**SUV-shaped metal robot car kit for coding lessons**

**Who and why**
- Schools buy it in class sets through an educational distributor that compares tenders every year. Pupils aged 8 and over learn to program with it.
- It arrives built. Pupils load code, add sensors and bolt on accessories.
- It is a mid-priced product. It has to feel more solid than plastic rivals, but tenders are lost on price.

**What it does**
- Follows a dark line, notices obstacles ahead, and shows faces and short text.
- Takes commands from a phone by radio, from the range's infrared remote, or from a stored program.

**Targets**
- Volume: 10,000 a year.
- Size: at most 180 x 130 x 105 mm.
- Mass: at most 600 g with cells.
- Speed: at least 0.4 m/s on floor or thin carpet.
- Turns on the spot in a lane 300 mm wide.
- Carries a 100 g brick model on the roof.
- Takes 50 N, a child leaning, on the roof or the bonnet without damage.
- Survives a 0.7 m fall from a table.
- Power: 9 V nominal, 6 W while driving, 3 hours of lesson use on a set of cells.
- Cells are changed without tools.
- Meets EN 62115 for electric toys, including blocked wheels and shorted cells.

**Must fit**
- AA cells, 14.5 x 50.5 mm.
- Micro USB type B cable.
- The range's sensors, with four-contact RJ11 plugs; at least one port stays free.
- Toy bricks: studs 4.8 mm across on an 8 mm grid.
- Accessories with M4 screws, in rows 8 mm apart, on both sides.

**Use**
- Indoors, dry, on tables and hard floors. Pupils lift it by the roof and drive it into walls.

# The design

Positions are in mm: x back from the front face, y from the middle, z up from the floor.

## What the brief loads

- **Driving.** 0.6 kg on thin carpet, with a drag of 0.1, needs 0.59 N.
- **Leaning.** 50 N is ten times the car's weight. It sizes the supports, not the motors.
- **Supply.** 9 V from AA cells means six in series.
- **Signals.** Radio, infrared and display must get out of a metal car.

## Layout

| Choice | Taken | Rejected, and why |
|---|---|---|
| Wheels | Two driven at the rear, one caster | Four driven: 4 x 1.2 A stalled at 6 V is 29 W, over 3 A from the pack, and the tyres scrub in a turn. Steered front: a 90 wheelbase at 35° lock sweeps a circle of about 400, over the 300 lane |
| Body | Metal sides and nose, moulded cabin | All metal: it shields the radio and the infrared receiver |
| Sides | Separate plates | One folded tub: its wall could not slide sideways over the USB socket's lip |
| Cells | Above the motors | Between them: the motor screws' ends stand 30 apart, and a two-by-three holder is 30 thick even on edge, so no insulating wall fits |

The axle is at x 114. The farthest point, the line sensor's front edge at x -14, sweeps a circle of about 256.

## Drive

Two bought 48:1 gearmotors turn 48 mm tyres. At 200 rpm unloaded that is π x 0.048 x 200/60 = 0.50 m/s.

- Needed on carpet: 0.59 N x 0.024 m / 2 = 0.007 N m a wheel.
- Available: 0.03 N m running, 0.08 stalled. The load costs about 9% of the speed, which leaves 0.46 m/s.
- Both stalled give 2 x 0.08/0.024 = 6.7 N, more than the car's 4.9 N weight, so the tyres normally slip first.

If a child holds the car down, the motors do stall. The driver limits each to 1.3 A, and a resettable fuse cuts it off at full drive. Below about 5 V a stall draws less than the fuse's 1 A trip, so the motor's heat there is to be tested. Another fuse, 2 A hold, sits on the cell holder, midway in the series.

The rim sits on the shaft's flats and is held by a screw in the shaft's end. The shaft is the weak link. A lean on the rear end of one roof rail puts about 40 N on the near wheel: 40 x 12.5 / 10.4 mm³ = 48 MPa, in acetal that yields near 65.

## A caster that swings

The wheel trails its swivel by 15. With a brick model aboard it carries about 2.6 N. Two greased journals 17.2 apart and a small thrust ring then resist with about 1.4 N mm. Floor friction of 0.2 gives 2.6 x 0.2 x 15 = 7.8 N mm, so it swings. One short bearing would multiply the side forces on the pin.

## Metal body

The panels are 1.5 mm 5052 aluminium, which gives an M4 accessory thread just over two turns. Six M4 screws a side join each plate to nose, bezel and cabin. The nose is one strip: hood, face and chin, with four screw tabs. The tabs are drilled after bending, because 4.2 holes leave only 0.1 around a screw. Their nuts would be out of reach later, so the bezel holds them.

The floor plate's front corners are folded down and back into two skids, 12 wide, which catch the car when a child's lean on the roof or the hood's rear half tips it. They stand 4 off the floor. The caster's fork stands 3.2 off it, so carpet reaches the fork first. The skids' roots bear under the side plates' edges.

## Cells and roof

The holder stands in a cradle whose deck lies 0.1 above the gearboxes. The roof lid's rib stands 0.3 above the holder's end walls. A lean on the middle of the roof closes these gaps, then goes partly through holder, runner and deck into the gearboxes; near an edge it goes through the trim into the side plate. The lid has a thumb latch; the holder lifts out by a strap.

## Sensors, boards and leads

- The mainboard leans behind the smoked rear lid, with its USB socket in a slot of the right plate. It has four RJ11 ports, three of them used.
- A 14 x 5 LED matrix sits behind the windshield and two ultrasonic cans in the bezel. One reflective eye hangs 11.9 above the floor.
- Module leads run outside the cradle's walls, under its struts. None crosses a moving joint.

## Materials and processes

At 10,000 a year, dies and moulds pay for the repeated shapes.

| Piece | Material | Process and what it asks |
|---|---|---|
| Side plates, nose, floor plate, rear plate | 5052-H32, anodised | Stamped; bends with reliefs, clinch nuts pressed in |
| Trims, roof lid, cradle | ABS | Injection moulded; draft, even walls, slides for side openings |
| Windshield, rear lid, bezel | Smoked PC | Injection moulded; light and infrared pass |
| Rims | ABS, painted | Injection moulded |
| Tyres | Natural rubber | Pressed in a segmented mould |
| Caster base, wheel | Acetal | Injection moulded; low friction |
| Caster fork | PA6-GF30 | Injection moulded with two slides |
| Kingpin | C10C steel | Cold headed, groove turned |
| Four boards | FR4 | Etched, reflowed, then through-hole parts soldered |

Gearmotors, cell holder, transducers, connectors, screws and inserts are bought.

## Assembly and service

1. Bezel, ultrasonic board and line sensor go into the nose; then floor plate, caster and cradle.
2. The left plate goes on with its gearmotor, then the rear plate.
3. The panes, with their boards, are cemented between the trims. This cabin is pushed onto the left plate.
4. The right plate closes the body over the USB lip.
5. Motor and battery plugs go in from below, the modules' RJ11 plugs through the roof. Wheels, cells and lid follow.

Cells and wheels are easy to change. A cracked pane means a new cabin, the price of having no screws in the windows.

## Check against the brief

- **Size:** met, 159 x 118 x 94 over sensor, tyres, rails and screw heads.
- **Mass:** met by estimate, about 500 g.
- **Speed:** met by calculation on good cells, 0.46 m/s on carpet. With the pack down to 6 V, about 0.42 is too near the 0.4 for an assumed drag, and is to be measured.
- **Turning:** met, 256 circle.
- **Brick model:** met; 16 studs, 4.8 across on the 8 grid.
- **50 N on the roof:** to be tested, because of the 48 MPa in the shaft under a lean on a rail's rear end. The front end lies 8 outside the line from caster to rear wheel when the caster trails, and about 4.9 x 23/8 = 14 N tips the car sideways. It then rests on a skid, since the rail's end lies 15 inside the line from skid to rear wheel.
- **50 N on the bonnet:** missed on the front half of the hood; from its middle back the skids hold the car by calculation, but the kingpin is still to be thickened or proved. When the caster trails, its wheel stands at x 39, behind the hand, and about 4.9 x 41/22 = 9 N tips the car forward. With the wheel leading, at x 9, a hand more than about 7 off the middle tips it sideways.
  - Balance, caster trailing: the skids touch down at x 9, and on a level car would hold 50 N up to 4.9 x 71/50 = 7 ahead of them. But the car has by then leaned by 4/30 = 0.13, which carries a hand 52 above the skids' feet 52 x 0.13 = 7 forward. So a hand ahead of x 9 tips it on, onto the line sensor's eye; the hood's flat begins at x 4.
  - Balance, after a turn on the spot: the caster's wheel stands at x 24, 15 to one side. Its line to the far skid crosses the middle at 24 - 15 x 15/55 = 20. The car's weight holds a hand 4.9 x 60/50 = 6 ahead of that, less 2 for the lean, so ahead of about x 16 the car tips onto the eye.
  - Still to be changed: the skids must move forward, past the face. How far is to be worked out with the caster at every angle.
  - Line sensor: where the skids hold, its eye sinks by 4 x 49/30 = 6.5 of its 11.9 with the caster trailing and by about 4 x 34/15 = 9 with it sideways, so it stays off the floor. Under a hand farther forward it takes part of the 50 N and may break.
  - Sheet: the hood sees 50 x 77/4 / 11 = 87 MPa, and a skid that also rubs with a friction of 0.3 sees (50 x 2.25 + 15 x 13) / 4.5 = 68 MPa. The aluminium yields near 190.
  - Kingpin: a hand at the hood's rear puts 52 N on the trailing wheel, and 52 x 15 / 4.2 = 186 MPa in the pin's stem. Above the lower journal it narrows to 3 and sees 45 x 15.3 / 2.65 = 262 MPa; its drawn steel yields near 300, so that step must be thickened or proved.
- **Fall:** to be tested. The line sensor stands 14 ahead of the face and meets a wall first; the floor plate's edge backs it up after 0.2. A landing on a front corner may bend a skid.
- **9 V:** met, six cells.
- **6 W:** not shown on carpet, where the sum leaves nothing spare. Motors 3.7 W from their 6.4 V rail and logic at its full 2 W, through converters at 90%, would make 6.3 W. So the robot's firmware, not the pupils' code, dims the matrix and headlamps while driving, until logic takes at most 6 x 0.9 - 3.7 = 1.7 W; faces are then fainter in a bright room. A hard floor takes about 5 W. If the converters fall short of 90%, carpet takes more than 6 W, so the pack's draw there is to be measured, and logic held lower if it is over.
- **3 hours:** to be tested. Nonstop driving needs about 15 Wh, more than many AA sets give at half an amp; lessons have pauses. How much of a lesson is driving must be asked of the buyer; if a set then falls short, the draw or the cell type must change.
- **Cells without tools:** met.
- **EN 62115:** to be tested.
- **Interfaces:** met, with one RJ11 port free, except that no way out for an added sensor's lead is drawn with the lid shut; one must be added. The tapped holes' two turns of thread will strip if overtightened; they need nuts behind them, or a proven tightening limit.
- **Lifting and walls:** to be tested. The car hangs on the lid's latch and tongues, whose hold is to be worked out first, and the line sensor meets every wall.
- **Functions:** line reading from 11.9 up, obstacles, display, radio and remote are to be tested.
- **Volume:** suits the chosen tooling.
- **Price:** not costed; that must be done before tooling is ordered.

design.py (build123d, millimetres) builds the pieces and their assembly, and ends with product, the parts list, where each made piece names the folder of its shop programs. Its other words: bodies: what moves as one, the first standing still; joins: how the copies of a body hold; joints: a tree, each at 0 in the pose drawn; rolls: how it runs on the floor; cables: drawn only; order: each copy with the way it comes from, and how far; show: about six seconds of the product at work; along: threaded on before the wire is fixed; carries: the load of its use; yearly: how many are made in a year; spec: the ratings, loads, sizes and flows of such a product; drives: what moves each axis; tools: tool points with their payload. Part 1 of 3:

FILE: design.py
"""SUV-shaped coding robot: two driven rear wheels, a swivel caster, an aluminium body and a moulded cabin.

The nose points to -x, x = 0 is its face, and the left side is -y.
Side profiles are lists of (x, z, corner radius) in the product's side plane.
"""
from functools import cache
from math import cos, hypot, radians, sin, sqrt, tan

from build123d import *


# ---- Aluminium body
SHEET, BEND_R, NOSE_R, RELIEF = 1.5, 1.5, 2.5, 1.3
HALF = 40
INNER = HALF - SHEET
SILL, SKIRT, BELT, EAVE, TAIL = 20, 11.5, 48, 82.7, 142.5
NOSE_TOP, HOOD_FALL = 55.5, 6.3
AXLE_X, AXLE_Z = 114, 24
M3, M4, M3_CLEAR, M4_CLEAR = 3, 4, 3.3, 4.2


def hood_z(x):
    return NOSE_TOP + x * tan(radians(HOOD_FALL))


COWL_CORNER = (34.4, hood_z(34.4), 7)
UPPER_EDGE = [COWL_CORNER, (55.3, EAVE, 7), (121.9, EAVE, 6), (139, BELT, 0.4)]
LOWER_EDGE = [(139, SILL, 0.4), (130.5, SKIRT, 6), (84, SKIRT, 6), (75.5, SILL, 4)]
FRONT_EDGE = [(0, SILL, NOSE_R + SHEET), (0, NOSE_TOP, NOSE_R + SHEET)]
ARROW = [(109.3, 63.6, 0.5), (107.2, 66.9, 0.5), (60.6, 66.9, 4), (49.2, 53, 2.5), (60, 44, 2), (71.9, 44, 0.5),
         (69.5, 51.1, 0.5), (62.2, 51.1, 2), (57.3, 54.2, 0.5), (63.6, 63.6, 1)]
DASH = [(119.7, 63.6, 0.6), (117.5, 66.9, 0.6), (110.9, 66.9, 0.6), (113.1, 63.6, 0.6)]
FRONT_X, FRONT_PITCH, FACE_Z = 6.2, 12, 38
HOOD_SCREWS = [(FRONT_X, FACE_Z + FRONT_PITCH), (22, 51.7)]
BEZEL_SCREW, CHIN_SCREW = (FRONT_X, FACE_Z), (FRONT_X, FACE_Z - FRONT_PITCH)
ROOF_ROW = 77.5
ROOF_SCREWS = [(70, ROOF_ROW), (102, ROOF_ROW)]
SIDE_SCREWS = [*HOOD_SCREWS, BEZEL_SCREW, CHIN_SCREW, *ROOF_SCREWS]
GRID_ROWS = (AXLE_Z, AXLE_Z + 8)
SPARE_HOLES = [(44, 61), (54, 73.2), (118, ROOF_ROW), *[(70, z) for z in GRID_ROWS]]
# Tapped M4 for the idler shafts and accessories of the kit
TAPPED_HOLES = [(86, ROOF_ROW), *[(x, z) for x in (33, 54) for z in GRID_ROWS], *[(22, z + 2) for z in GRID_ROWS]]
# Two coined lines; they stop short of each hole
LINE_W, LINE_DEEP = 0.7, 0.2
LINES = [(a, b, GRID_ROWS[1] - 0.4) for a, b in ((37.4, 49.6), (58.4, 66.6), (73.4, 90.6), (96.4, 131))] + \
        [(a, b, GRID_ROWS[0] - 0.4) for a, b in ((37.4, 49.6), (58.4, 66.6), (73.4, 80.3), (119.5, 131))]
LUG_SLOT, PIP_HOLE, SHAFT_HOLE = (3, 5.6), 4.3, 8
REAR_SCREW_Y, REAR_SCREW_Z = 22, CHIN_SCREW[1]
FLANGE_END, REAR_HALF, REAR_PILOT = 14, 36.5, M4_CLEAR
# Self-clinching nuts, by thread: their hole, and their body's diameter and height
CLINCH_HOLE, CLINCH_BODY, CLINCH_SHANK = {M3: 4.2, M4: 5.4}, {M3: (6.3, 1.5), M4: (7.9, 2)}, 0.9

NOSE_HALF, HOOD_END = 38.1, 33.6
CHIN_END, CHIN_HALF = 31, 32  # narrow behind its tabs, to clear the idler shafts' nuts
WINDOW_W, WINDOW_H, WINDOW_Z = 70, 23.6, 37.5
TAB_DEEP, TAB_EAR, HOOD_TAB_END, CHIN_TAB_END = 10.2, 2.6, 27, 12
CHIN_WINDOW = (11.7, 18, 6.5)  # from x, to x, half width

FLOOR_FROM, FLOOR_TO, FLOOR_HALF = 14, 60.5, HALF
# The skids under the front corners: where they fold, their inner edge, their foot's end and their height off the floor
SKID_FOLD, SKID_IN, SKID_END, SKID_LOW = 9, 28, 14, 4
FOOT_X, FOOT_Y, FOOT_CLEAR = 53, 19, 3.1  # where the battery cradle stands on the floor plate

# ---- Gearmotor (hobby "TT" size), from its output shaft forward
GEAR_H, GEAR_W, GEAR_BACK, GEAR_FRONT, SLEEVE_END = 22.4, 18.8, 11.2, 25.7, 37
CAN_END, MOTOR_END, STRAP = 47.5, 51, 0.9
MOTOR_VOLTS, MOTOR_STALL_AMPS = 6, 1.2
MOTOR_HOLE_X, MOTOR_HOLE_PITCH, PIP_X, LUG_X = 20.5, 17.5, 10.7, 31
SHAFT_D, SHAFT_FLATS, SHAFT_OUT, SHAFT_BORE = 5.4, 3.7, 9, 1.9
MOTOR_SCREWS = [(AXLE_X - MOTOR_HOLE_X, AXLE_Z + s * MOTOR_HOLE_PITCH / 2) for s in (-1, 1)]

# ---- Wheels
TRACK, TYRE_R, TYRE_W = 104, AXLE_Z, 14
TREADS, TREAD_DEEP = 28, 1.5
RIM_R, RIM_HALF, BAND_R, BAND_HALF, BARREL_R, SPOKE = 17.5, 6.2, 18.8, 4.3, 16, 4
HUB_BORE, HUB_WALL, HUB_WEB, HUB_SOCKET, SPOKES = 7.8, 1.3, 2, 6.5, 5
WHEEL_SCREW_D, WHEEL_SCREW_L, HUB_HOLE = 2.3, 8, 2.5
SHAFT_END = INNER + SHAFT_OUT - TRACK / 2

# ---- Caster
SWIVEL_X, TRAIL, ROLLER_R = 24, 15, 7.6
FORK_TOP, FORK_IN, FORK_ARM, FORK_BRIDGE, FORK_HUB, FORK_HUB_R = 15.6, 10.6, 2.8, 2.8, 8, 4.8
FORK_SIDE = [(-TRAIL - 4.8, 2.4, 3.7), (4.8, 6, 3), (6.4, FORK_TOP, 0.5), (-6.5, FORK_TOP, 0.5),
             (-11.5, 11.7, 5), (-TRAIL - 2.8, 10.8, 3.7)]
AXLE_PIN, AXLE_PIN_L = 3, 26
BASE_T, BASE_W, BASE_SCREW_Y, BARREL_D, BARREL_H, BARREL_TIP = 2.5, 11, 17, 8, 17.5, 6.4
# Two thin, greased journals that lie far apart, and a small thrust ring, let the caster swing freely under its load
KINGPIN_D, KINGPIN_STEM, KINGPIN_HEAD, KINGPIN_HEAD_H = 3, 3.5, 8, 1.5
JOURNAL_L, JOURNAL_PLAY, THRUST_D = 2.8, 0.2, 5.6
CLIP_GROOVE, CLIP_D, CLIP_T = 2.3, 6, 0.6  # DIN 6799 retaining washer 2.3
BASE_Z = SILL - SHEET - BASE_T
THRUST = BASE_Z - FORK_TOP - 0.05
CLIP_Z = BASE_Z + BASE_T + BARREL_H + 0.2

# ---- Cabin
WALL, GAP, DRAFT = 1.8, 0.15, 1
ROOF_Z, CABIN_HALF = 88, 34
WIND_LEAN, REAR_LEAN = 38, 26.6
WIND_FOOT, REAR_FOOT = (37.5, 65.1), (TAIL, 53.4)
SIDE = Plane.XZ
WIND = Plane((WIND_FOOT[0], 0, WIND_FOOT[1]), (0, -1, 0), (-cos(radians(WIND_LEAN)), 0, sin(radians(WIND_LEAN))))
REAR = Plane((REAR_FOOT[0], 0, REAR_FOOT[1]), (0, 1, 0), (cos(radians(REAR_LEAN)), 0, sin(radians(REAR_LEAN))))
FACE = Plane((0, 0, WINDOW_Z), (0, -1, 0), (-1, 0, 0))


def on(frame, up, out=0.0, r=0):
    """The side-profile point that lies so far up a leaning pane, and so far out of it."""
    p = frame.from_local_coords((0, up, out))
    return p.X, p.Z, r


def meets(frame, z, out=0.0, r=0):
    """The side-profile point where a leaning pane reaches the height z."""
    return on(frame, (z - on(frame, 0, out)[1]) / frame.y_dir.Z, out, r)


STEP = -2.8  # the pillars end here on the cowl
WIND_CORNER_R, REAR_CORNER_R, CREASE_Z = 5, 7, 85.3
TONGUE_TOP, TONGUE_T, TONGUE_L, TONGUE_LEAD = 1.3, 1.5, 2.2, 0.4
WIND_TONGUE, REAR_TONGUE = (1, 23), (3, 31)
TRIM_IN = INNER - CABIN_HALF - GAP
COWL_X, COWL_T, COWL_HALF, LIP_X, LIP_HALF = 30.5, 1.2, 39.4, 23.7, (19, 11)
PANE = [(-32, -3.6, 3.5), (32, -3.6, 3.5), (31.3, 21.9, 2.5), (-31.3, 21.9, 2.5)]
REAR_PANE = [(-29, 1, 3), (29, 1, 3), (29, 31, 3), (-29, 31, 3)]
REAR_PANE_H, DIMPLE_R, DIMPLE_DEEP = 0.6, 12, 0.5
PANE_H, PANE_CROWN = 1.3, 800
LID_FROM, LID_TO, LID_MID, LID_TOP, LID_UNDER = 58.4, 120, 88, 88.3, 86.5
ROOF = Plane((LID_MID, 0, LID_TOP))
RAIL_IN, RAIL_OUT, RAIL_TOP, RAIL_UNDER = 25.4, 30, 93.6, 91.2
RAIL_SIDE = [(59.4, 87.7, 0), (65.2, RAIL_TOP, 8), (110.8, RAIL_TOP, 8), (117, 87.7, 0)]
RAIL_GAPS = [(65.8, 87.3), (88.7, 110.4)]
RAIL_CORES = [(x, s * (RAIL_IN + RAIL_OUT) / 2) for x in (-24.6, 24.8) for s in (-1, 1)]
# Toy-brick studs: 4.8 across on an 8 mm grid
STUD_D, STUD_H, STUD_PITCH, STUD_GROUPS = 4.8, 1.8, 8, (-20, 20)
LATCH_W, LATCH_X, NOTCH_X, THUMB_X = 8, 54.2, 53.9, 50.7
LATCH_LOW, LATCH_LEAN, HOOK_Z, HOOK_OUT, HOOK_PLAY = 71, 1.5, 82.7, 1.5, 0.3
LATCH_T, LATCH_BEND_T, LATCH_ROOT_T = 1.2, 1.7, 3.1  # at the hook, round the bend and at the lid
LID_TONGUE_Y, LID_TONGUE_W = 13, 8
NUT_AF, NUT_H = 7, 3.2
INSERT_D, INSERT_L, INSERT_WALL = {M3: 4, M4: 5}, 4, 1.9  # heat-set brass inserts, by thread

# ---- Face
BEZEL_PROUD, BEZEL_FLANGE, BEZEL_FLANGE_SIZE = 0.5, 1, (36.7, 13.1)
BEZEL_RIB, NUT_WALL = (1.3, 7), (31.8, 33.65)
POCKET_RIB, POCKET_LIP, POCKET_DEEP, POCKET_GRIP = 1.3, (3.2, 0.85, 1.3), 2.7, 0.04
BEZEL_FIELD = [(31.6, 8, 1), (15.5, 8, 1.5), (9.5, 5.6, 1.5), (-9.5, 5.6, 1.5), (-15.5, 8, 1.5), (-31.6, 8, 1),
               (-31.6, -6.1, 0.6), (-28, -6.1, 0.8), (-24.5, -9.2, 1), (-16, -9.2, 1), (-12.5, -10.5, 1), (12.5, -10.5, 1),
               (16, -9.2, 1), (24.5, -9.2, 1), (28, -6.1, 0.8), (31.6, -6.1, 0.6)]
CAN_D, CAN_Y, CAN_OUT = 16, 20, 7.5
HEADLAMP = (28.8, 4.8)  # a colour LED beside each can

# ---- Boards: (width, from, to) in their own planes
PCB, PILOT, PCB_HOLE, BOSS_D = 1.6, 1.8, 2.4, 4.8
MAIN_SIZE, MAIN_DEEP = (70, -25, 35), 20.5
MAIN_HOLES, POST_D, POST_PILOT, POST_RIB = [(x, y) for x in (-30.5, 30.5) for y in (1, 31)], 4.4, 1.9, 1.3
# The micro USB socket's lip lies in the plate's slot, so that a plug's 5.4 shell goes fully home
USB_Y, USB_MOUTH, USB_OVERHANG, USB_TAB_W, USB_SLOT_SIZE = 12.2, HALF - 1.1, 0.7, 12.4, (9, 4)
# The ports overhang a notch in the board's top edge, through which a finger reaches their plugs' latches
PORT_PITCH, PORT_Y, PORT_NOTCH = 14.5, 27, (27.3, 24)
PORT_X = [(k - 1.5) * PORT_PITCH for k in range(4)]
TOUCH_AT, SOCKET_ROW = (-23, 5.8), -21.7
MOTOR_SOCKETS, BATTERY_SOCKET = [(8.2, SOCKET_ROW), (15.2, SOCKET_ROW)], (-13, SOCKET_ROW)
MATRIX_SIZE, MATRIX_DEEP, MATRIX_HOLES = (62, -9.5, 17.5), 5.5, [(-27.8, 7), (27.8, 7)]
MATRIX_GRID, MATRIX_PITCH, MATRIX_MID, MATRIX_SOCKET = (14, 5), 3.5, 7.5, (-19, -3.5)
SONAR_SIZE, SONAR_X, SONAR_HOLES, SONAR_SOCKET = (62, -10, 10), 6.5, [(-8.5, 6), (8.5, 6)], (0, 1)
LINE_SIZE, LINE_SCREW_X, LINE_EYE_X, LINE_SOCKET_X = (18, -14, 18.2), 7.3, -7.2, 14.8
MAIN = REAR.offset(-MAIN_DEEP - PCB)
MATRIX = WIND.offset(-MATRIX_DEEP - PCB)
SONAR = Plane((SONAR_X, 0, WINDOW_Z), (0, 1, 0), (1, 0, 0))
LINE = Plane((0, 0, SILL - PCB))
# Amphenol 54601 modular socket: its body, and its two pegs' holes, pitch and distance behind the mouth
RJ_W, RJ_L, RJ_H = 13.2, 18, 14.5
RJ_PEG_HOLE, RJ_PEG_PITCH, RJ_PEG_BACK = 3.25, 10.16, 7.88
# JST wire-to-board sockets: pitch, depth, height
PH, XH = (2, 4.5, 6), (2.5, 5.75, 7)
PH_SIDE = (11.9, 5.5)  # the shell of the four-way side-entry socket

# ---- Battery: six AA cells, back to back in two rows of three
HOLDER_X, HOLDER_Z, HOLDER_W, HOLDER_L, HOLDER_H, HOLDER_END = 82.4, 55, 46, 58, 30, 1.5
CELL_D, CELL_BAY, CELL_L, CELL_PITCH, CELL_ROW, STUD_IN = 14.4, 14.7, 50.3, 15, 7.7, 0.7  # IEC 60086 size AA
TROUGH_H = 20
HOLDER_FRONT, HOLDER_BACK = HOLDER_X - HOLDER_W / 2, HOLDER_X + HOLDER_W / 2
HOLDER_LOW, HOLDER_TOP, HOLDER_LIP = HOLDER_Z - HOLDER_H / 2, HOLDER_Z + HOLDER_H / 2, HOLDER_Z + TROUGH_H / 2
TIE_W, TIE_T, TIE_TAB = 12, 0.8, 13

# ---- Battery cradle
CRADLE_WALL, CRADLE_RIB, CRADLE_TOP, CRADLE_LEAD = 2, 1.5, 60, 6
DECK_Z = AXLE_Z + GEAR_H / 2 + 0.1
DECK_TOP, DECK_HALF = DECK_Z + CRADLE_WALL, INNER - 0.2
# Room round the holder, lengthwise and across: at the guide ribs, at the walls and at the mouth
GUIDE_ROOM, WALL_ROOM, MOUTH_ROOM = (0.2, 0.9), (1.3, 2.2), (2.3, 3.3)
GUIDE_Y, SPRING_SPAN, SPRING_SLIT, SPRING_T, SPRING_BITE = 25, (7.5, 18.5), 4.2, 2.2, 0.8
STRUT_X, LEAD_WAY = (76, 95), 3
LEG_SPAN, LEG_T, LEG_SLOT = (85.3, 102), 2.5, 6.5
FOOT_D, FOOT_PILOT, FOOT_BORE = 6, 2.4, 10
SIGHT_WINDOW = (61.5, 72, 43, 52)  # behind the arrow's tail


# ================================================================ sketch helpers
def profile(points):
    """A closed outline through (u, v) or (u, v, corner radius) points."""
    points = [(*p, 0)[:3] for p in points]
    if sum(a[0] * b[1] - a[1] * b[0] for a, b in zip(points, points[1:] + points[:1])) < 0:
        points.reverse()
    with BuildSketch() as sketch:
        Polygon(*[p[:2] for p in points], align=None)
        for u, v, r in points:
            if r:
                fillet(sketch.vertices().sort_by_distance((u, v, 0))[0], r)
    return sketch.sketch.face()


def box_points(u0, u1, v0, v1, r=0):
    return [(u0, v0, r), (u1, v0, r), (u1, v1, r), (u0, v1, r)]


def both_sides(points):
    """An outline that is symmetric about v = 0, from its upper half."""
    return [*points, *[(p[0], -p[1], *p[2:]) for p in reversed(points)]]


def seen_from(frame, plane=SIDE):
    """A plane of the product in the coordinates of the piece that is placed on frame."""
    return Plane(frame.location.inverse() * plane.location)


def side_prism(frame, points, y0, y1):
    """A side profile drawn across the car from y0 to y1, in that piece's coordinates."""
    plane = seen_from(frame).offset(-y1)
    return Solid.extrude(plane * profile(points), plane.z_dir * (y1 - y0))


def ruled(*sections):
    """A drafted solid through (height, outline) sections."""
    return Solid.make_loft([(Pos(0, 0, z) * profile(points)).outer_wire() for z, points in sections], ruled=True)


def drafted_box(u0, u1, v0, v1, z0, z1, angle=DRAFT, r=0):
    """A box that narrows from z0 to z1."""
    d = abs(z1 - z0) * tan(radians(angle))
    return ruled((z0, box_points(u0, u1, v0, v1, r)), (z1, box_points(u0 + d, u1 - d, v0 + d, v1 - d, r)))


def span(side, a, b):
    """From a to b on that side of the middle, in rising order."""
    return sorted((side * a, side * b))


def hexagon(across_flats, at=(0, 0)):
    r = across_flats / sqrt(3)
    return [(at[0] + r * cos(radians(a)), at[1] + r * sin(radians(a))) for a in range(0, 360, 60)]


def turned(points):
    """A solid of revolution about z from (radius, z) points."""
    return Solid.revolve(Plane.XZ * profile(points), 360, Axis.Z)


def screw_boss(root, tip, depth, across=BOSS_D, pilot=PILOT, bore_draft=0.6):
    """A drafted boss that hangs from z = root to tip, and its pilot hole for a tapping screw."""
    r = across / 2
    boss = turned([(0, root), (r + (root - tip) * tan(radians(0.6)), root), (r, tip), (0, tip)])
    hole = turned([(0, tip), (pilot / 2 + 0.3, tip), (pilot / 2, tip + 0.4), (pilot / 2 - depth * tan(radians(bore_draft)), tip + depth), (0, tip + depth)])
    return boss, hole


def bend_section(plane, centre, start, sweep=90, inside=BEND_R):
    """The section of a sheet's bend about centre."""
    with BuildSketch() as sketch:
        with BuildLine():
            arcs = [CenterArc(centre, r, start, sweep) for r in (inside, inside + SHEET)]
            Line(arcs[0] @ 0, arcs[1] @ 0)
            Line(arcs[0] @ 1, arcs[1] @ 1)
        make_face()
    return plane * sketch.sketch.face()


BEND_OUT = BEND_R + SHEET
UP = (Align.CENTER, Align.CENTER, Align.MIN)
DOWN = (Align.CENTER, Align.CENTER, Align.MAX)

# ================================================================ aluminium body
PLATE_HOLES = [(*p, M4_CLEAR) for p in SIDE_SCREWS + SPARE_HOLES] + [(*p, M3_CLEAR) for p in MOTOR_SCREWS] + \
              [(AXLE_X, AXLE_Z, SHAFT_HOLE), (AXLE_X - PIP_X, AXLE_Z, PIP_HOLE)]
LUG_WINDOW = box_points(AXLE_X - LUG_X - LUG_SLOT[0] / 2, AXLE_X - LUG_X + LUG_SLOT[0] / 2,
                        AXLE_Z - LUG_SLOT[1] / 2, AXLE_Z + LUG_SLOT[1] / 2, 0.4)


def side_plate(windows):
    """Inner face on z = 0, the rear flange folded inward."""
    fold = TAIL - BEND_OUT
    with BuildPart() as plate:
        with BuildSketch():
            add(profile([*FRONT_EDGE, *UPPER_EDGE, (fold, BELT), (fold, SILL), *LOWER_EDGE]))
            for window in windows:
                add(profile(window), mode=Mode.SUBTRACT)
            for x, z, d in PLATE_HOLES + [(*p, M4) for p in TAPPED_HOLES]:
                with Locations((x, z)):
                    Circle(d / 2, mode=Mode.SUBTRACT)
        extrude(amount=SHEET)
        extrude(bend_section(Plane.XZ.offset(-SILL), (fold, -BEND_R), 0), amount=BELT - SILL, dir=(0, 1, 0))
        with BuildSketch(Plane.YZ.offset(TAIL - SHEET)):
            add(profile([(SILL, -BEND_R), (BELT, -BEND_R), (BELT, FLANGE_END - INNER, 3), (SILL, FLANGE_END - INNER, 3)]))
            with Locations((REAR_SCREW_Z, REAR_SCREW_Y - INNER)):
                Circle(M4_CLEAR / 2, mode=Mode.SUBTRACT)
        extrude(amount=SHEET)
        with BuildSketch(Plane.XY.offset(SHEET)):
            for a, b, z in LINES:
                add(profile(box_points(a, b, z - LINE_W / 2, z + LINE_W / 2)))
        extrude(amount=-LINE_DEEP, mode=Mode.SUBTRACT)
    return plate.part


USB_AXIS = PCB + 1.25
USB_SLOT = [on(MAIN, USB_Y + u * USB_SLOT_SIZE[0] / 2, USB_AXIS + v * USB_SLOT_SIZE[1] / 2, r) for u, v, r in ((1, 1, 0.5), (1, -1, 1.5), (-1, -1, 1.5), (-1, 1, 0.5))]
LEFT_WINDOWS, RIGHT_WINDOWS = [ARROW, DASH, LUG_WINDOW], [ARROW, DASH, LUG_WINDOW, USB_SLOT]


def make_left_plate():
    return side_plate(LEFT_WINDOWS)


def make_right_plate():
    with BuildPart() as plate:
        add(mirror(side_plate(RIGHT_WINDOWS), Plane.XY, mode=Mode.PRIVATE))
    return plate.part


REAR_NUTS = [(s * REAR_SCREW_Y, REAR_SCREW_Z - (BELT + SILL) / 2) for s in (-1, 1)]


def make_rear_plate():
    """Ties the two rear flanges, with a clinch nut behind each"""
    with BuildPart() as plate:
        with BuildSketch():
            RectangleRounded(2 * REAR_HALF, BELT - SILL, 2)
            Circle(REAR_PILOT / 2, mode=Mode.SUBTRACT)
            with Locations(*REAR_NUTS):
                Circle(CLINCH_HOLE[M4] / 2, mode=Mode.SUBTRACT)
        extrude(amount=SHEET)
    return plate.part


NOSE_OUT = NOSE_R + SHEET
HOOD_TANGENT = NOSE_OUT * tan(radians(90 - HOOD_FALL) / 2)
# Hood and chin: u runs back from the face's corner, z points into the nose
HOOD = Plane((0, 0, NOSE_TOP), (cos(radians(HOOD_FALL)), 0, sin(radians(HOOD_FALL))), (sin(radians(HOOD_FALL)), 0, -cos(radians(HOOD_FALL))))
CHIN = Plane((0, 0, SILL))
TAB_FOLD, TAB_FROM, EAR_FROM = INNER - BEND_OUT, NOSE_OUT + RELIEF, 3.2
CHIN_PORT = box_points(CHIN_WINDOW[0], CHIN_WINDOW[1], -CHIN_WINDOW[2], CHIN_WINDOW[2], 0.8)
BARREL_HOLE = BARREL_D + 0.2
TAB_SCREWS = [*HOOD_SCREWS, CHIN_SCREW]
# Holes in the tabs: mouth and direction
TAB_HOLES = [((x, s * INNER, z), (0, -s, 0)) for s in (-1, 1) for x, z in TAB_SCREWS]
CHIN_NUTS = [(LINE_SCREW_X, 0), *[(SWIVEL_X, s * BASE_SCREW_Y) for s in (-1, 1)]]


def wing_outline(start, tab_end, end, half):
    """Hood or chin between its bends, with a relief at each end of the tabs; the half with v > 0."""
    return [(start, TAB_FOLD), (tab_end + RELIEF, TAB_FOLD), (tab_end + RELIEF, half), (end, half)]


def tab_outline(ear, end):
    """A screw tab below its bend: (u, depth under the outer face). Its ear reaches forward past the relief."""
    return [(TAB_FROM, BEND_OUT), (end, BEND_OUT), (end, TAB_DEEP, 2), (ear, TAB_DEEP, 1), (ear, EAR_FROM, 0.5), (TAB_FROM, EAR_FROM)]


WINGS = [(HOOD, HOOD_TANGENT, TAB_EAR - 0.5, HOOD_TAB_END, HOOD_END, NOSE_HALF), (CHIN, NOSE_OUT, TAB_EAR, CHIN_TAB_END, CHIN_END, CHIN_HALF)]


def make_nose():
    """Hood, face and chin in one strip, with four tabs that are drilled after bending; the chin takes three clinch nuts."""
    face_top = NOSE_TOP - HOOD_TANGENT
    across = SIDE.offset(-NOSE_HALF)
    with BuildPart() as nose:
        with BuildSketch(Plane.YZ):
            add(profile(box_points(-NOSE_HALF, NOSE_HALF, SILL + NOSE_OUT, face_top)))
            with Locations((0, WINDOW_Z)):
                RectangleRounded(WINDOW_W, WINDOW_H, 1, mode=Mode.SUBTRACT)
        extrude(amount=SHEET)
        extrude(bend_section(across, (NOSE_OUT, SILL + NOSE_OUT), 180, 90, NOSE_R), amount=2 * NOSE_HALF, dir=SIDE.z_dir)
        extrude(bend_section(across, (NOSE_OUT, face_top), 180, HOOD_FALL - 90, NOSE_R), amount=2 * NOSE_HALF, dir=SIDE.z_dir)
        for wing, start, ear, tab_end, end, half in WINGS:
            extrude(wing * profile(both_sides(wing_outline(start, tab_end, end, half))), amount=SHEET, dir=wing.z_dir)
            for s in (-1, 1):
                fold = bend_section(Plane.YZ.offset(TAB_FROM), (s * TAB_FOLD, BEND_OUT), -90, s * 90)
                extrude(wing * fold, amount=tab_end - TAB_FROM, dir=wing.x_dir)
                tab = Plane.XZ.offset(-s * INNER) * profile(tab_outline(ear, tab_end))
                extrude(wing * tab, amount=SHEET, dir=wing.y_dir * -s)
        with BuildSketch(CHIN):
            add(profile(CHIN_PORT))
            with Locations((SWIVEL_X, 0)):
                Circle(BARREL_HOLE / 2)
            with Locations(*CHIN_NUTS):
                Circle(CLINCH_HOLE[M3] / 2)
        extrude(amount=SHEET, mode=Mode.SUBTRACT)
        with Locations(*[Plane(at, z_dir=along) for at, along in TAB_HOLES]):
            Cylinder(M4_CLEAR / 2, SHEET, align=UP, mode=Mode.SUBTRACT)
    return nose.part


LINE_NOTCH = (LINE_SIZE[2] + 0.2, LINE_SIZE[0] / 2 + 0.15)
FLOOR_OUTLINE = both_sides([(*LINE_NOTCH, 0.4), (FLOOR_FROM, LINE_NOTCH[1], 0.8), (FLOOR_FROM, SKID_IN, 1), (SKID_FOLD, SKID_IN),
                            (SKID_FOLD, FLOOR_HALF), (FLOOR_TO, FLOOR_HALF, 1.5)])
# Down from the floor plate, and back along the floor
SKID_SIDE = [(SKID_FOLD + 1, SILL), (SKID_FOLD - BEND_OUT, SILL, BEND_OUT), (SKID_FOLD - BEND_OUT, SKID_LOW, BEND_OUT), (SKID_END + 1, SKID_LOW),
             (SKID_END + 1, SKID_LOW + SHEET), (SKID_FOLD - BEND_R, SKID_LOW + SHEET, BEND_R), (SKID_FOLD - BEND_R, SILL - SHEET, BEND_R),
             (SKID_FOLD + 1, SILL - SHEET)]
FEET = [(FOOT_X, s * FOOT_Y) for s in (-1, 1)]
FLOOR_HOLES = [(SWIVEL_X, 0, BARREL_HOLE), *[(SWIVEL_X, s * BASE_SCREW_Y, M3_CLEAR) for s in (-1, 1)], *[(*at, FOOT_CLEAR) for at in FEET]]


def make_floor_plate():
    """The belly under the nose. Its edges bear under the side plates, and its rear end is screwed to the battery cradle.
    Its front corners are folded into skids, which catch the car when a lean on the roof or the hood's rear half tips it."""
    with BuildPart() as floor:
        with BuildSketch(Plane.XY.offset(SILL - SHEET)):
            add(profile(FLOOR_OUTLINE))
            for x, y, d in FLOOR_HOLES:
                with Locations((x, y)):
                    Circle(d / 2, mode=Mode.SUBTRACT)
        extrude(amount=SHEET)
        for s in (-1, 1):
            y0, y1 = span(s, SKID_IN, FLOOR_HALF)
            plan = profile([(0, y0), (SKID_END, y0, 2), (SKID_END, y1, 2), (0, y1)])
            add(side_prism(Plane.XY, SKID_SIDE, y0 - 1, y1 + 1) & Solid.extrude(plan, (0, 0, SILL + 1)))
    return floor.part


# ================================================================ battery cradle
def round_holder(room, more=0.0, r=0):
    """The holder's plan, with room round it."""
    dx, dy = room[0] + more, HOLDER_L / 2 + room[1] + more
    return box_points(HOLDER_FRONT - dx, HOLDER_BACK + dx, -dy, dy, r)


BAY_FRONT, BAY_BACK, BAY_HALF = HOLDER_FRONT - WALL_ROOM[0], HOLDER_BACK + WALL_ROOM[0], HOLDER_L / 2 + WALL_ROOM[1]
DECK_BACK = BAY_BACK + CRADLE_WALL + 0.5
DECK = both_sides([(FOOT_X - 4, FOOT_Y + 4, 3), (HOLDER_FRONT, DECK_HALF, 2), (DECK_BACK, DECK_HALF, 1)])
# Each spring's nose lies on the lip of the holder's trough at 45 degrees: about 15 N presses the holder in or pulls it out
SPRING_FACE, SPRING_ROOT, SPRING_TIP, SPRING_TOP = HOLDER_FRONT - 0.15, HOLDER_FRONT - 0.45, HOLDER_FRONT + SPRING_BITE, HOLDER_LIP + 4.7
SPRING_NOSE = (SPRING_TIP, HOLDER_LIP + SPRING_BITE + 0.05)
SPRING_SIDE = [(SPRING_ROOT - SPRING_T - 0.3, DECK_TOP), (SPRING_ROOT, DECK_TOP), (SPRING_FACE, HOLDER_LIP - 0.1), SPRING_NOSE,
               (SPRING_TIP, SPRING_NOSE[1] + 0.35), (SPRING_TIP - 2, SPRING_TOP), (SPRING_FACE - SPRING_T, SPRING_TOP)]
UNDER_NOSE = [(SPRING_ROOT, DECK_Z), (SPRING_TIP + 2.5, DECK_Z), SPRING_NOSE, (SPRING_FACE, HOLDER_LIP - 0.1), (SPRING_ROOT, DECK_TOP)]
LEG_Y = INNER - GEAR_W


def spring_wide(side, outline):
    """A side profile, as wide as the spring on that side."""
    return side_prism(Plane.XY, outline, -INNER, INNER) & drafted_box(0, TAIL, *span(side, *SPRING_SPAN), DECK_Z, SPRING_TOP + 1, 0.6)


def lead_way(side, x):
    """Under a strut, and through the deck's ledge below it."""
    return drafted_box(x - CRADLE_RIB, x + CRADLE_RIB, *span(side, BAY_HALF + CRADLE_WALL, HALF), DECK_Z, DECK_TOP + LEAD_WAY, 3)


def cradle_side_cores(side):
    """The window behind the arrow's tail, and the hole for the upper motor screw and its insert."""
    x0, x1, z0, z1 = SIGHT_WINDOW
    window = side_prism(Plane.XY, box_points(x0, x1, z0, z1, 2), *span(side, BAY_HALF - 0.5, 2 * HALF))
    r, (x, z) = INSERT_D[M3] / 2, MOTOR_SCREWS[1]
    hole = turned([(0, HALF), (r, HALF), (r, -INSERT_L - 0.4), (M3_CLEAR / 2, -INSERT_L - 0.4), (M3_CLEAR / 2, -INSERT_L - 2), (0, -INSERT_L - 2)])
    return [window, outward(side, x, LEG_Y, z) * hole]


@cache
def make_battery_cradle():
    """Guides, clips and insulates the battery holder. It lies on both gearboxes, its legs are fast to the motor screws and its feet to the floor plate,
    and its struts bear on the side plates and keep the module leads down"""
    (screw_x, nut_z), (_, insert_z) = MOTOR_SCREWS
    leg_low, half_rib, boss = AXLE_Z - GEAR_H / 2, CRADLE_RIB / 2, INSERT_D[M3] / 2 + INSERT_WALL
    fork = [(screw_x - LEG_SLOT / 2 - 0.1, leg_low - 1), (screw_x + LEG_SLOT / 2 + 0.1, leg_low - 1),
            (screw_x + LEG_SLOT / 2, nut_z + LEG_SLOT / 2, 3.1), (screw_x - LEG_SLOT / 2, nut_z + LEG_SLOT / 2, 3.1)]
    foot, pilot = screw_boss(DECK_Z, SILL, FOOT_BORE, FOOT_D, FOOT_PILOT)
    with BuildPart() as cradle:
        add(ruled((DECK_TOP, round_holder(WALL_ROOM, CRADLE_WALL, 2.5)), (CRADLE_TOP, round_holder(WALL_ROOM, CRADLE_WALL - 0.25, 2.5))))
        add(ruled((DECK_TOP, round_holder(WALL_ROOM, 0, 0.8)), (CRADLE_TOP, round_holder(WALL_ROOM, 0.25, 0.8))), mode=Mode.SUBTRACT)
        add(drafted_box(FOOT_X, HOLDER_X, -SPRING_SPAN[1] - SPRING_SLIT, SPRING_SPAN[1] + SPRING_SLIT, CRADLE_TOP, DECK_TOP, 0.6), mode=Mode.SUBTRACT)
        extrude(Plane.XY.offset(DECK_Z) * profile(DECK), amount=CRADLE_WALL, dir=(0, 0, 1))
        # Ribs, which the holder's room cuts down to guides and runners
        for s in (-1, 1):
            add(drafted_box(BAY_FRONT - 1.4, BAY_BACK + 1.4, *span(s, GUIDE_Y - half_rib, GUIDE_Y + half_rib), DECK_TOP, CRADLE_TOP, 0.6))
            for x in (HOLDER_X - CELL_PITCH / 2, HOLDER_X + CELL_PITCH / 2):
                add(drafted_box(x - half_rib, x + half_rib, *span(s, GUIDE_Y, BAY_HALF + 1.4), DECK_TOP, CRADLE_TOP, 0.6))
        add(ruled((HOLDER_LOW, round_holder(GUIDE_ROOM)), (CRADLE_TOP - CRADLE_LEAD, round_holder(GUIDE_ROOM, 0.15)), (CRADLE_TOP, round_holder(MOUTH_ROOM))), mode=Mode.SUBTRACT)
        for s in (-1, 1):
            add(spring_wide(s, SPRING_SIDE))
            add(spring_wide(s, UNDER_NOSE), mode=Mode.SUBTRACT)
            for x in STRUT_X:
                add(drafted_box(x - half_rib, x + half_rib, *span(s, BAY_HALF + 1, DECK_HALF), DECK_TOP, CRADLE_TOP - 2, 0.6))
                add(lead_way(s, x), mode=Mode.SUBTRACT)
            # The leg takes the upper motor screw, and forks over the lower one's nut
            add(drafted_box(*LEG_SPAN, *span(s, LEG_Y - LEG_T, LEG_Y), DECK_Z, leg_low, 0.6))
            add(drafted_box(screw_x - boss, screw_x + boss, *span(s, LEG_Y - INSERT_L - 1.3, LEG_Y - 1), DECK_Z, insert_z - boss))
            add(cradle_side_cores(s), mode=Mode.SUBTRACT)
        add(side_prism(Plane.XY, fork, -INNER, INNER), mode=Mode.SUBTRACT)
        with Locations(*FEET):
            add(foot)
            add(pilot, mode=Mode.SUBTRACT)
            add(turned([(0, SILL + FOOT_BORE), (1.6, SILL + FOOT_BORE), (1.7, DECK_TOP), (0, DECK_TOP)]), mode=Mode.SUBTRACT)
    return cradle.part


# ================================================================ cabin
def trim_outline(k, ends):
    """The trim's outer line, from the roof's level (k = 0) to the crease beside the plate (k = 1); ends: their draft."""
    out_low, out_high, out_rear = -0.5 * k, -1.2 * k, -2.8 * k
    top = ROOF_Z + (CREASE_Z - ROOF_Z) * k
    toe, heel = STEP + GAP + ends, BELT + 0.3 + ends
    back = TAIL - 1.9 * k
    knee = meets(REAR, REAR_FOOT[1] - 2.5 * k, out_rear)
    return [on(WIND, toe, out_low), meets(WIND, top, out_high, WIND_CORNER_R + 1.5 * k), meets(REAR, top, out_rear, REAR_CORNER_R),
            (knee[0], knee[1], 3), (back, heel), (TAIL - 12, heel), on(WIND, toe, -8)]


def trim_opening(d):
    return [on(WIND, -12, -4.3 - d), meets(WIND, EAVE - 1.4 - d, -4.3 - d, 5), meets(REAR, EAVE - 1.4 - d, -6.6 - d, 5), on(REAR, -16, -6.6 - d)]


def tongue_outline(frame, ends, more=0.0):
    return [on(frame, ends[0] - more, more - TONGUE_TOP), on(frame, ends[1] + more, more - TONGUE_TOP),
            on(frame, ends[1] + more, -TONGUE_TOP - TONGUE_T - more), on(frame, ends[0] - more, -TONGUE_TOP - TONGUE_T - more)]


TRIM_GROOVES = [tongue_outline(WIND, WIND_TONGUE, 0.1), tongue_outline(REAR, REAR_TONGUE, 0.1),
                box_points(LID_FROM - 0.5, LID_TO + 1, EAVE + 0.3, LID_UNDER - 1.9, 0.5),
                hexagon(2.2, (55.7, 84)), hexagon(2.8, (123.8, 83)), hexagon(3.2, (139.3, 51.6))]


def plate_room():
    """The side plate's upper part, with play."""
    with BuildSketch() as room:
        add(profile([(20, 40), (20, hood_z(20)), *UPPER_EDGE[:-1], UPPER_EDGE[-1][:2], (143, 40)]))
        offset(amount=0.1)
    return room.sketch.face()


@cache
def make_left_trim():
    """Pillars and roof edge. It caps the plate's edge and holds the roof screws' inserts; the windshield and the rear lid are cemented into its grooves."""
    web = [(ROOF_SCREWS[0][0] - 9, EAVE - 0.5), (ROOF_SCREWS[0][0] - 6, ROOF_ROW - 5.6, 2),
           (ROOF_SCREWS[1][0] + 6, ROOF_ROW - 5.6, 2), (ROOF_SCREWS[1][0] + 9, EAVE - 0.5)]
    with BuildPart() as trim:
        add(ruled((-TRIM_IN, trim_outline(0, 0)), (-2.3, trim_outline(0.1, 0.04)), (0.7, trim_outline(0.72, 0.1)), (SHEET, trim_outline(1, 0.12))))
        add(ruled((-TRIM_IN, trim_opening(-0.1)), (0, trim_opening(0))), mode=Mode.SUBTRACT)
        extrude(plate_room(), amount=SHEET + 1, dir=(0, 0, 1), mode=Mode.SUBTRACT)
        extrude(profile(web), amount=WALL, dir=(0, 0, -1))
        # Grooves for the panes, coring along the roof and in the corners, and the ledge under the roof lid
        with BuildSketch(Plane.XY.offset(-TRIM_IN)):
            add([profile(groove) for groove in TRIM_GROOVES])
        extrude(amount=TONGUE_L + 0.2, mode=Mode.SUBTRACT)
        add(drafted_box(LID_FROM + 2, LID_TO - 4, LID_UNDER - 1.3, LID_UNDER, -TRIM_IN, -TRIM_IN - 2))
        with Locations(*ROOF_SCREWS):
            boss = INSERT_D[M4] / 2 + INSERT_WALL
            Cone(boss - 0.1, boss, INSERT_L + 0.6, align=DOWN)
            Cone(INSERT_D[M4] / 2 - 0.045, INSERT_D[M4] / 2, INSERT_L + 0.6, align=DOWN, mode=Mode.SUBTRACT)
        with Locations(TAPPED_HOLES[0]):
            Cylinder(M4_CLEAR / 2 + 0.15, WALL, align=DOWN, mode=Mode.SUBTRACT)
    return trim.part


def make_right_trim():
    with BuildPart() as trim:
        add(mirror(make_left_trim(), Plane.XY, mode=Mode.PRIVATE))
    return trim.part


def on_hood(x, above=0.05, r=0):
    return x, hood_z(x) + above, r


def pane_tongues(ends):
    """The two stepped tongues, chamfered at their tips, with which a pane sits in the trims."""
    low, tip = -TONGUE_TOP - TONGUE_T, CABIN_HALF + GAP + TONGUE_L
    section = [(CABIN_HALF - 1.6, -1), (CABIN_HALF, -1), (CABIN_HALF, -TONGUE_TOP), (tip - TONGUE_LEAD, -TONGUE_TOP), (tip, -TONGUE_TOP - TONGUE_LEAD),
               (tip, low + TONGUE_LEAD), (tip - TONGUE_LEAD, low), (CABIN_HALF - 1.6, low)]
    return [Solid.extrude(Plane.XZ.offset(-ends[0]) * profile([(s * u, v) for u, v in section]), (0, ends[1] - ends[0], 0)) for s in (-1, 1)]


def raised_pane(outline, height):
    """A bevelled field on a pane, and the hollow behind it that keeps the wall even."""
    mid = sum(p[1] for p in outline) / len(outline)
    inset = lambda d: [(u - d * (1 if u > 0 else -1), v - d * (1 if v > mid else -1), max(r - d / 2, 0.6)) for u, v, r in outline]
    return ruled((0, outline), (height, inset(1.4 * height))), ruled((-WALL, inset(1.5)), (height / 2 - WALL, inset(2.5)))


COWL_TOP = meets(WIND, hood_z(33.8) + COWL_T, 0, 4)
WIND_OUTER = [on_hood(COWL_X), on_hood(COWL_X + 0.3, COWL_T, 0.6), COWL_TOP, meets(WIND, ROOF_Z, 0, WIND_CORNER_R), (LID_FROM - 0.2, ROOF_Z)]
WIND_INNER = [(LID_FROM - 0.2, ROOF_Z - WALL), meets(WIND, ROOF_Z - WALL, -WALL, WIND_CORNER_R - WALL), meets(WIND, hood_z(35.4) + 0.05, -WALL)]
WIND_WING = [on_hood(COWL_X), on_hood(COWL_X + 0.3, COWL_T, 0.6), COWL_TOP, on(WIND, STEP),
             on(WIND, STEP, -1.15), on_hood(COWL_CORNER[0] - 0.15, r=COWL_CORNER[2] - 0.5)]
LATCH_NOTCH = [(NOTCH_X, LATCH_W / 2 + 0.5), (LID_FROM + 1, LATCH_W / 2 + 3.5)]
SLOT_LOW, SLOT_END_R = 21, 0.8
HOOK_SLOT = [meets(WIND, HOOK_Z + HOOK_PLAY, 2), meets(WIND, HOOK_Z + HOOK_PLAY, -3), on(WIND, SLOT_LOW, -3), on(WIND, SLOT_LOW, 2)]


@cache
def make_windshield():
    """Smoked pane with its cowl and header. The matrix is screwed behind it, and the roof latch catches in its slot."""
    pane, hollow = raised_pane(PANE, PANE_H)
    hood = seen_from(WIND, HOOD)
    with BuildPart() as shield:
        add(pane)
        with Locations((0, 0, PANE_H - 0.05 - PANE_CROWN)):
            Cylinder(PANE_CROWN, 80, rotation=(90, 0, 0), mode=Mode.INTERSECT)
        add(side_prism(WIND, WIND_OUTER + WIND_INNER, -CABIN_HALF, CABIN_HALF))
        add(hollow, mode=Mode.SUBTRACT)
        for y0, y1 in ((-COWL_HALF, -CABIN_HALF), (CABIN_HALF, COWL_HALF)):
            add(side_prism(WIND, WIND_WING, y0, y1))
        lip = both_sides([(LIP_X, LIP_HALF[1], 2), (COWL_X + 1.2, LIP_HALF[0] + 1)])
        extrude(hood.offset(-0.05) * profile(lip), amount=COWL_T - 0.15, dir=-hood.z_dir)
        add(pane_tongues(WIND_TONGUE))
        extrude(seen_from(WIND, Plane.XY.offset(HOOK_Z)) * profile(both_sides(LATCH_NOTCH)), amount=8, dir=seen_from(WIND, Plane.XY).z_dir, mode=Mode.SUBTRACT)
        add(side_prism(WIND, HOOK_SLOT, -LATCH_W / 2 - 0.15, LATCH_W / 2 + 0.15), mode=Mode.SUBTRACT)
        with BuildSketch(Plane.XY.offset(2)):
            with Locations((0, SLOT_LOW + SLOT_END_R)):
                SlotCenterToCenter(LATCH_W + 0.3, 2 * SLOT_END_R)
        extrude(amount=-5, mode=Mode.SUBTRACT)
        boss, hole = screw_boss(-1, -MATRIX_DEEP, MATRIX_DEEP - 0.1)
        with Locations(*MATRIX_HOLES):
            add(boss)
            add(hole, mode=Mode.SUBTRACT)
    return shield.part


REAR_OUTER = [(LID_TO + 0.2, ROOF_Z), meets(REAR, ROOF_Z, 0, REAR_CORNER_R), (*REAR_FOOT, 3), (TAIL, BELT + 0.3)]
REAR_INNER = [(TAIL - WALL, BELT + 0.3), on(REAR, -WALL * tan(radians(-REAR_LEAN) / 2), -WALL, 3 - WALL),
              meets(REAR, ROOF_Z - WALL, -WALL, REAR_CORNER_R - WALL), (LID_TO + 0.2, ROOF_Z - WALL)]


@cache
def make_rear_lid():
    """Smoked rear window. It carries the mainboard, whose lamps, receiver and touch switch work through it; a dimple marks the switch."""
    pane, _ = raised_pane(REAR_PANE, REAR_PANE_H)
    # The posts are cored into the wall, and stiffened by a rib and gussets
    post, hole = screw_boss(-1, -MAIN_DEEP, MAIN_DEEP - WALL + 0.3, POST_D, POST_PILOT, 0.52)
    (_, low), (_, high), t = *MAIN_HOLES[:2], POST_RIB / 2
    post_x, rib_z, gusset_z, foot = MAIN_HOLES[-1][0], -WALL - 3, -WALL - 8, POST_D / 2 + 2.3
    with BuildPart() as lid:
        add(side_prism(REAR, REAR_OUTER + REAR_INNER, -CABIN_HALF, CABIN_HALF))
        add(pane)
        with Locations((*TOUCH_AT, REAR_PANE_H - DIMPLE_DEEP + DIMPLE_R)):
            Sphere(DIMPLE_R, rotation=(90, 0, 0), mode=Mode.SUBTRACT)
        add(pane_tongues(REAR_TONGUE))
        for s in (-1, 1):
            add(drafted_box(s * post_x - t, s * post_x + t, low, high, -WALL, rib_z, 0.6))
            for v, way in ((low, 1), (high, -1)):
                along = lambda reach, t: box_points(s * post_x - t, s * post_x + t, *sorted((v, v + way * reach)))
                inward = lambda reach, t: box_points(*span(s, post_x - reach, post_x), v - t, v + t)
                add(ruled((rib_z, along(2 * foot, t - 0.03)), (gusset_z, along(POST_D / 2, t - 0.08))))
                add(ruled((-WALL, inward(foot, t)), (gusset_z, inward(POST_D / 2, t - 0.08))))
        with Locations(*MAIN_HOLES):
            add(post)
            add(hole, mode=Mode.SUBTRACT)
    return lid.part


# A V spring hangs from the lid's front edge and lies against the windshield's notch. The hook bites 1.2, and 4.4 N on the tab frees it.
LATCH_KNEE, LATCH_FOOT = HOOK_Z - 3.6, LATCH_X + LATCH_LEAN
LATCH_SLOT = [(LID_FROM, LID_TOP), (LID_FROM - 0.15, LATCH_LOW + LATCH_BEND_T, 0.5), (LATCH_FOOT + LATCH_T, LATCH_LOW + LATCH_BEND_T, 0.5),
              (LATCH_X + LATCH_T + 0.1, LATCH_KNEE)]
LATCH_SIDE = [(LID_FROM + 5, LID_TOP), *LATCH_SLOT, (LATCH_X + LATCH_T, 87.9, 1), (THUMB_X, 87.6, 0.7), (THUMB_X, 86.3, 0.4),
              (NOTCH_X, 86.25), (NOTCH_X, HOOK_Z), (LATCH_X - HOOK_OUT, HOOK_Z), (LATCH_X - HOOK_OUT, HOOK_Z - 0.3), (LATCH_X + 0.1, LATCH_KNEE),
              (LATCH_FOOT, LATCH_LOW, 1.8), (LID_FROM + LATCH_BEND_T - 0.15, LATCH_LOW, 2.2), (LID_FROM + LATCH_ROOT_T, LID_UNDER, 1), (LID_FROM + 5, LID_UNDER)]
# An arched rib stands 0.3 over the holder's end walls, and stiffens the lid
LID_RIB_X, LID_RIB_T = HOLDER_X + CELL_PITCH / 2, 1.3
LID_RIB_HALF = [(HOLDER_L / 2 + 2, LID_UNDER), (HOLDER_L / 2 + 1.5, HOLDER_TOP + 0.3, 0.5), (HOLDER_L / 2 - 4, HOLDER_TOP + 0.3, 1), (HOLDER_L / 2 - 12, LID_UNDER - 5, 6)]
LID_TONGUE = [(LID_TO - 4, LID_UNDER + 0.2), (LID_TO, LID_UNDER + 0.2), (LID_TO, ROOF_Z - WALL - 0.15), (LID_TO + 1.2, ROOF_Z - WALL - 0.15),
              (LID_TO + 2, ROOF_Z - WALL - 0.6), (LID_TO + 2, ROOF_Z - WALL - 1.4), (LID_TO - 2, ROOF_Z - WALL - 1.4)]
CROWN_FROM = RAIL_IN - 0.5


def lid_level(y):
    """The roof lid's top falls toward the trims."""
    return -(LID_TOP - ROOF_Z) * max(abs(y) - CROWN_FROM, 0) / (CABIN_HALF - CROWN_FROM)


def rail_gap(x0, x1, s, reach=CABIN_HALF + 1):
    """One of the two openings under a rail; it widens outward."""
    wires = []
    for y in (CROWN_FROM, reach):
        d = (y - CROWN_FROM) * tan(radians(1.5))
        low, high = LID_TOP + lid_level(y), RAIL_UNDER + d
        slant0, slant1 = (1.2, 0) if x0 < LID_MID else (0, 1.2)
        points = [(x0 - d, low), (x1 + d, low), (x1 + d - slant1, high, 2), (x0 - d + slant0, high, 2)]
        wires.append((seen_from(ROOF).offset(-s * y) * profile(points)).outer_wire())
    return Solid.make_loft(wires, ruled=True)


def latch_width():
    return drafted_box(-80, 0, -LATCH_W / 2, LATCH_W / 2, 0, LATCH_LOW - LID_TOP - 1)

@cache
def make_roof_lid():
    """Battery lid with two rails and sixteen brick studs. Two tongues hold its rear edge, a thumb latch its front."""
    x0, x1, under = LID_FROM - LID_MID, LID_TO - LID_MID, LID_UNDER - LID_TOP
    section = [(-CABIN_HALF, under), (CABIN_HALF, under), (CABIN_HALF, lid_level(CABIN_HALF)), (CROWN_FROM, 0), (-CROWN_FROM, 0), (-CABIN_HALF, lid_level(CABIN_HALF))]
    with BuildPart() as rail:
        add(side_prism(ROOF, RAIL_SIDE, RAIL_IN, RAIL_OUT))
        lean, high = 0.4, RAIL_TOP - LID_TOP
        across = [(RAIL_IN + 0.05, -1), (RAIL_OUT - 0.05, -1), (RAIL_OUT - lean, high + 0.05, 1.2), (RAIL_IN + lean, high + 0.05, 1.2)]
        extrude(Plane.YZ * profile(across), amount=40, both=True, mode=Mode.INTERSECT)
    with BuildPart() as lid:
        extrude(Plane.YZ.offset(x0) * profile(section), amount=x1 - x0, dir=(1, 0, 0))
        fillet(lid.edges().filter_by(Axis.Z), 1)
        add(rail.part)
        add(mirror(rail.part, Plane.XZ, mode=Mode.PRIVATE))
        add([rail_gap(*gap, s) for gap in RAIL_GAPS for s in (-1, 1)], mode=Mode.SUBTRACT)
        with Locations(*[(*p, under) for p in RAIL_CORES]):
            Cone(1.2, 1.1, 3.2, align=UP, mode=Mode.SUBTRACT)
        with Locations(*[(x, 0) for x in STUD_GROUPS]):
            with GridLocations(STUD_PITCH, STUD_PITCH, 2, 4):
                add(turned([(0, 0), (STUD_D / 2, 0), (STUD_D / 2, STUD_H, 0.25), (0, STUD_H)]))
                with Locations((0, 0, under)):
                    Cylinder(1.2, WALL + 0.3, align=UP, mode=Mode.SUBTRACT)
        add(side_prism(ROOF, LATCH_SIDE, -LATCH_W, LATCH_W) & latch_width())
        for s in (-1, 1):
            # Tongues, and the rib over the battery holder
            add(side_prism(ROOF, LID_TONGUE, s * LID_TONGUE_Y - LID_TONGUE_W / 2, s * LID_TONGUE_Y + LID_TONGUE_W / 2))
        arch = seen_from(ROOF, Plane.YZ.offset(LID_RIB_X - 1)) * profile([*LID_RIB_HALF, *[(-y, *rest) for y, *rest in reversed(LID_RIB_HALF)]])
        rib_x = LID_RIB_X - LID_MID
        add(Solid.extrude(arch, (2, 0, 0)) & drafted_box(rib_x - LID_RIB_T / 2, rib_x + LID_RIB_T / 2, -HALF, HALF, under, HOLDER_TOP - LID_TOP, 0.6))
    return lid.part


GRILLE = [(7.4, 2.6, 0.6), (-7.4, 2.6, 0.6), (-8.8, -0.4, 0.6), (-7.4, -3.8, 0.6), (7.4, -3.8, 0.6), (8.8, -0.4, 0.6)]
GRILLE_BAR = [(9, -4.4), (6.6, -7.8), (-6.6, -7.8), (-9, -4.4), (-8, -4.4), (-6.1, -7), (6.1, -7), (8, -4.4)]
FOG_LAMP = (30.6, -8.6)
POCKET_HALF, POCKET_TURNS = NUT_AF / 2 + POCKET_RIB, [0, HOOD_FALL, 180]
CARRIER_X = (SHEET, FRONT_X + POCKET_HALF, HOOD_SCREWS[1][0] + POCKET_HALF + 0.8)
CARRIER_LOW, CARRIER_TOP, CARRIER_ARM = SILL + SHEET + 0.15, -SHEET - 0.15, -11.8  # the last two from the hood's top
CARRIER = [(CARRIER_X[0], CARRIER_LOW, NOSE_R), (CARRIER_X[1], CARRIER_LOW, 1), on_hood(CARRIER_X[1], CARRIER_ARM), on_hood(CARRIER_X[2], CARRIER_ARM),
           on_hood(CARRIER_X[2], CARRIER_TOP, 1), on_hood(CARRIER_X[0], CARRIER_TOP, NOSE_R)]


def beside_bezel(side):
    """All that lies outside a nut carrier's inner face."""
    return drafted_box(*span(side, NUT_WALL[0], 2 * HALF), -HALF, HALF, -SHEET, -CARRIER_X[2] - 4, 0.6)


def nut_carrier():
    """The bezel's left wall: three pockets that grip the square nuts on all four flats, behind the nose's tabs, and a boss for the middle screw's insert"""
    floor = seen_from(FACE, SIDE.offset(NUT_WALL[1]))
    grip, boss, boss_h = NUT_AF / 2 - POCKET_GRIP, INSERT_D[M4] / 2 + INSERT_WALL, INNER - NUT_WALL[1]
    with BuildPart() as carrier:
        extrude(floor * profile(CARRIER), amount=3, dir=-floor.z_dir)
        add(beside_bezel(1), mode=Mode.INTERSECT)
        with BuildSketch(floor):
            for at, turn in zip(TAB_SCREWS, POCKET_TURNS):
                with Locations(Pos(*at) * Rot(0, 0, turn)):
                    add(profile(box_points(-POCKET_HALF, POCKET_HALF, -POCKET_HALF, 1.7)))
                    Rectangle(2 * grip, 2 * grip, mode=Mode.SUBTRACT)
            add(profile(CARRIER), mode=Mode.INTERSECT)
        extrude(amount=POCKET_DEEP)
        with Locations(*[floor * Pos(*at) * Rot(0, 0, turn) * Pos(0, grip) for at, turn in zip(TAB_SCREWS, POCKET_TURNS)]):
            Box(*POCKET_LIP, align=(Align.CENTER, Align.MIN, Align.MIN))
        with Locations(floor * Pos(*BEZEL_SCREW)):
            Cone(boss + 0.1, boss, boss_h, align=UP)
            Cylinder(INSERT_D[M4] / 2, boss_h, align=UP, mode=Mode.SUBTRACT)
        with Locations(*[floor * Pos(*at) for at in (*TAB_SCREWS, BEZEL_SCREW)]):
            Cylinder(M4_CLEAR / 2 + 0.1, 3, align=DOWN, mode=Mode.SUBTRACT)
    return carrier.part
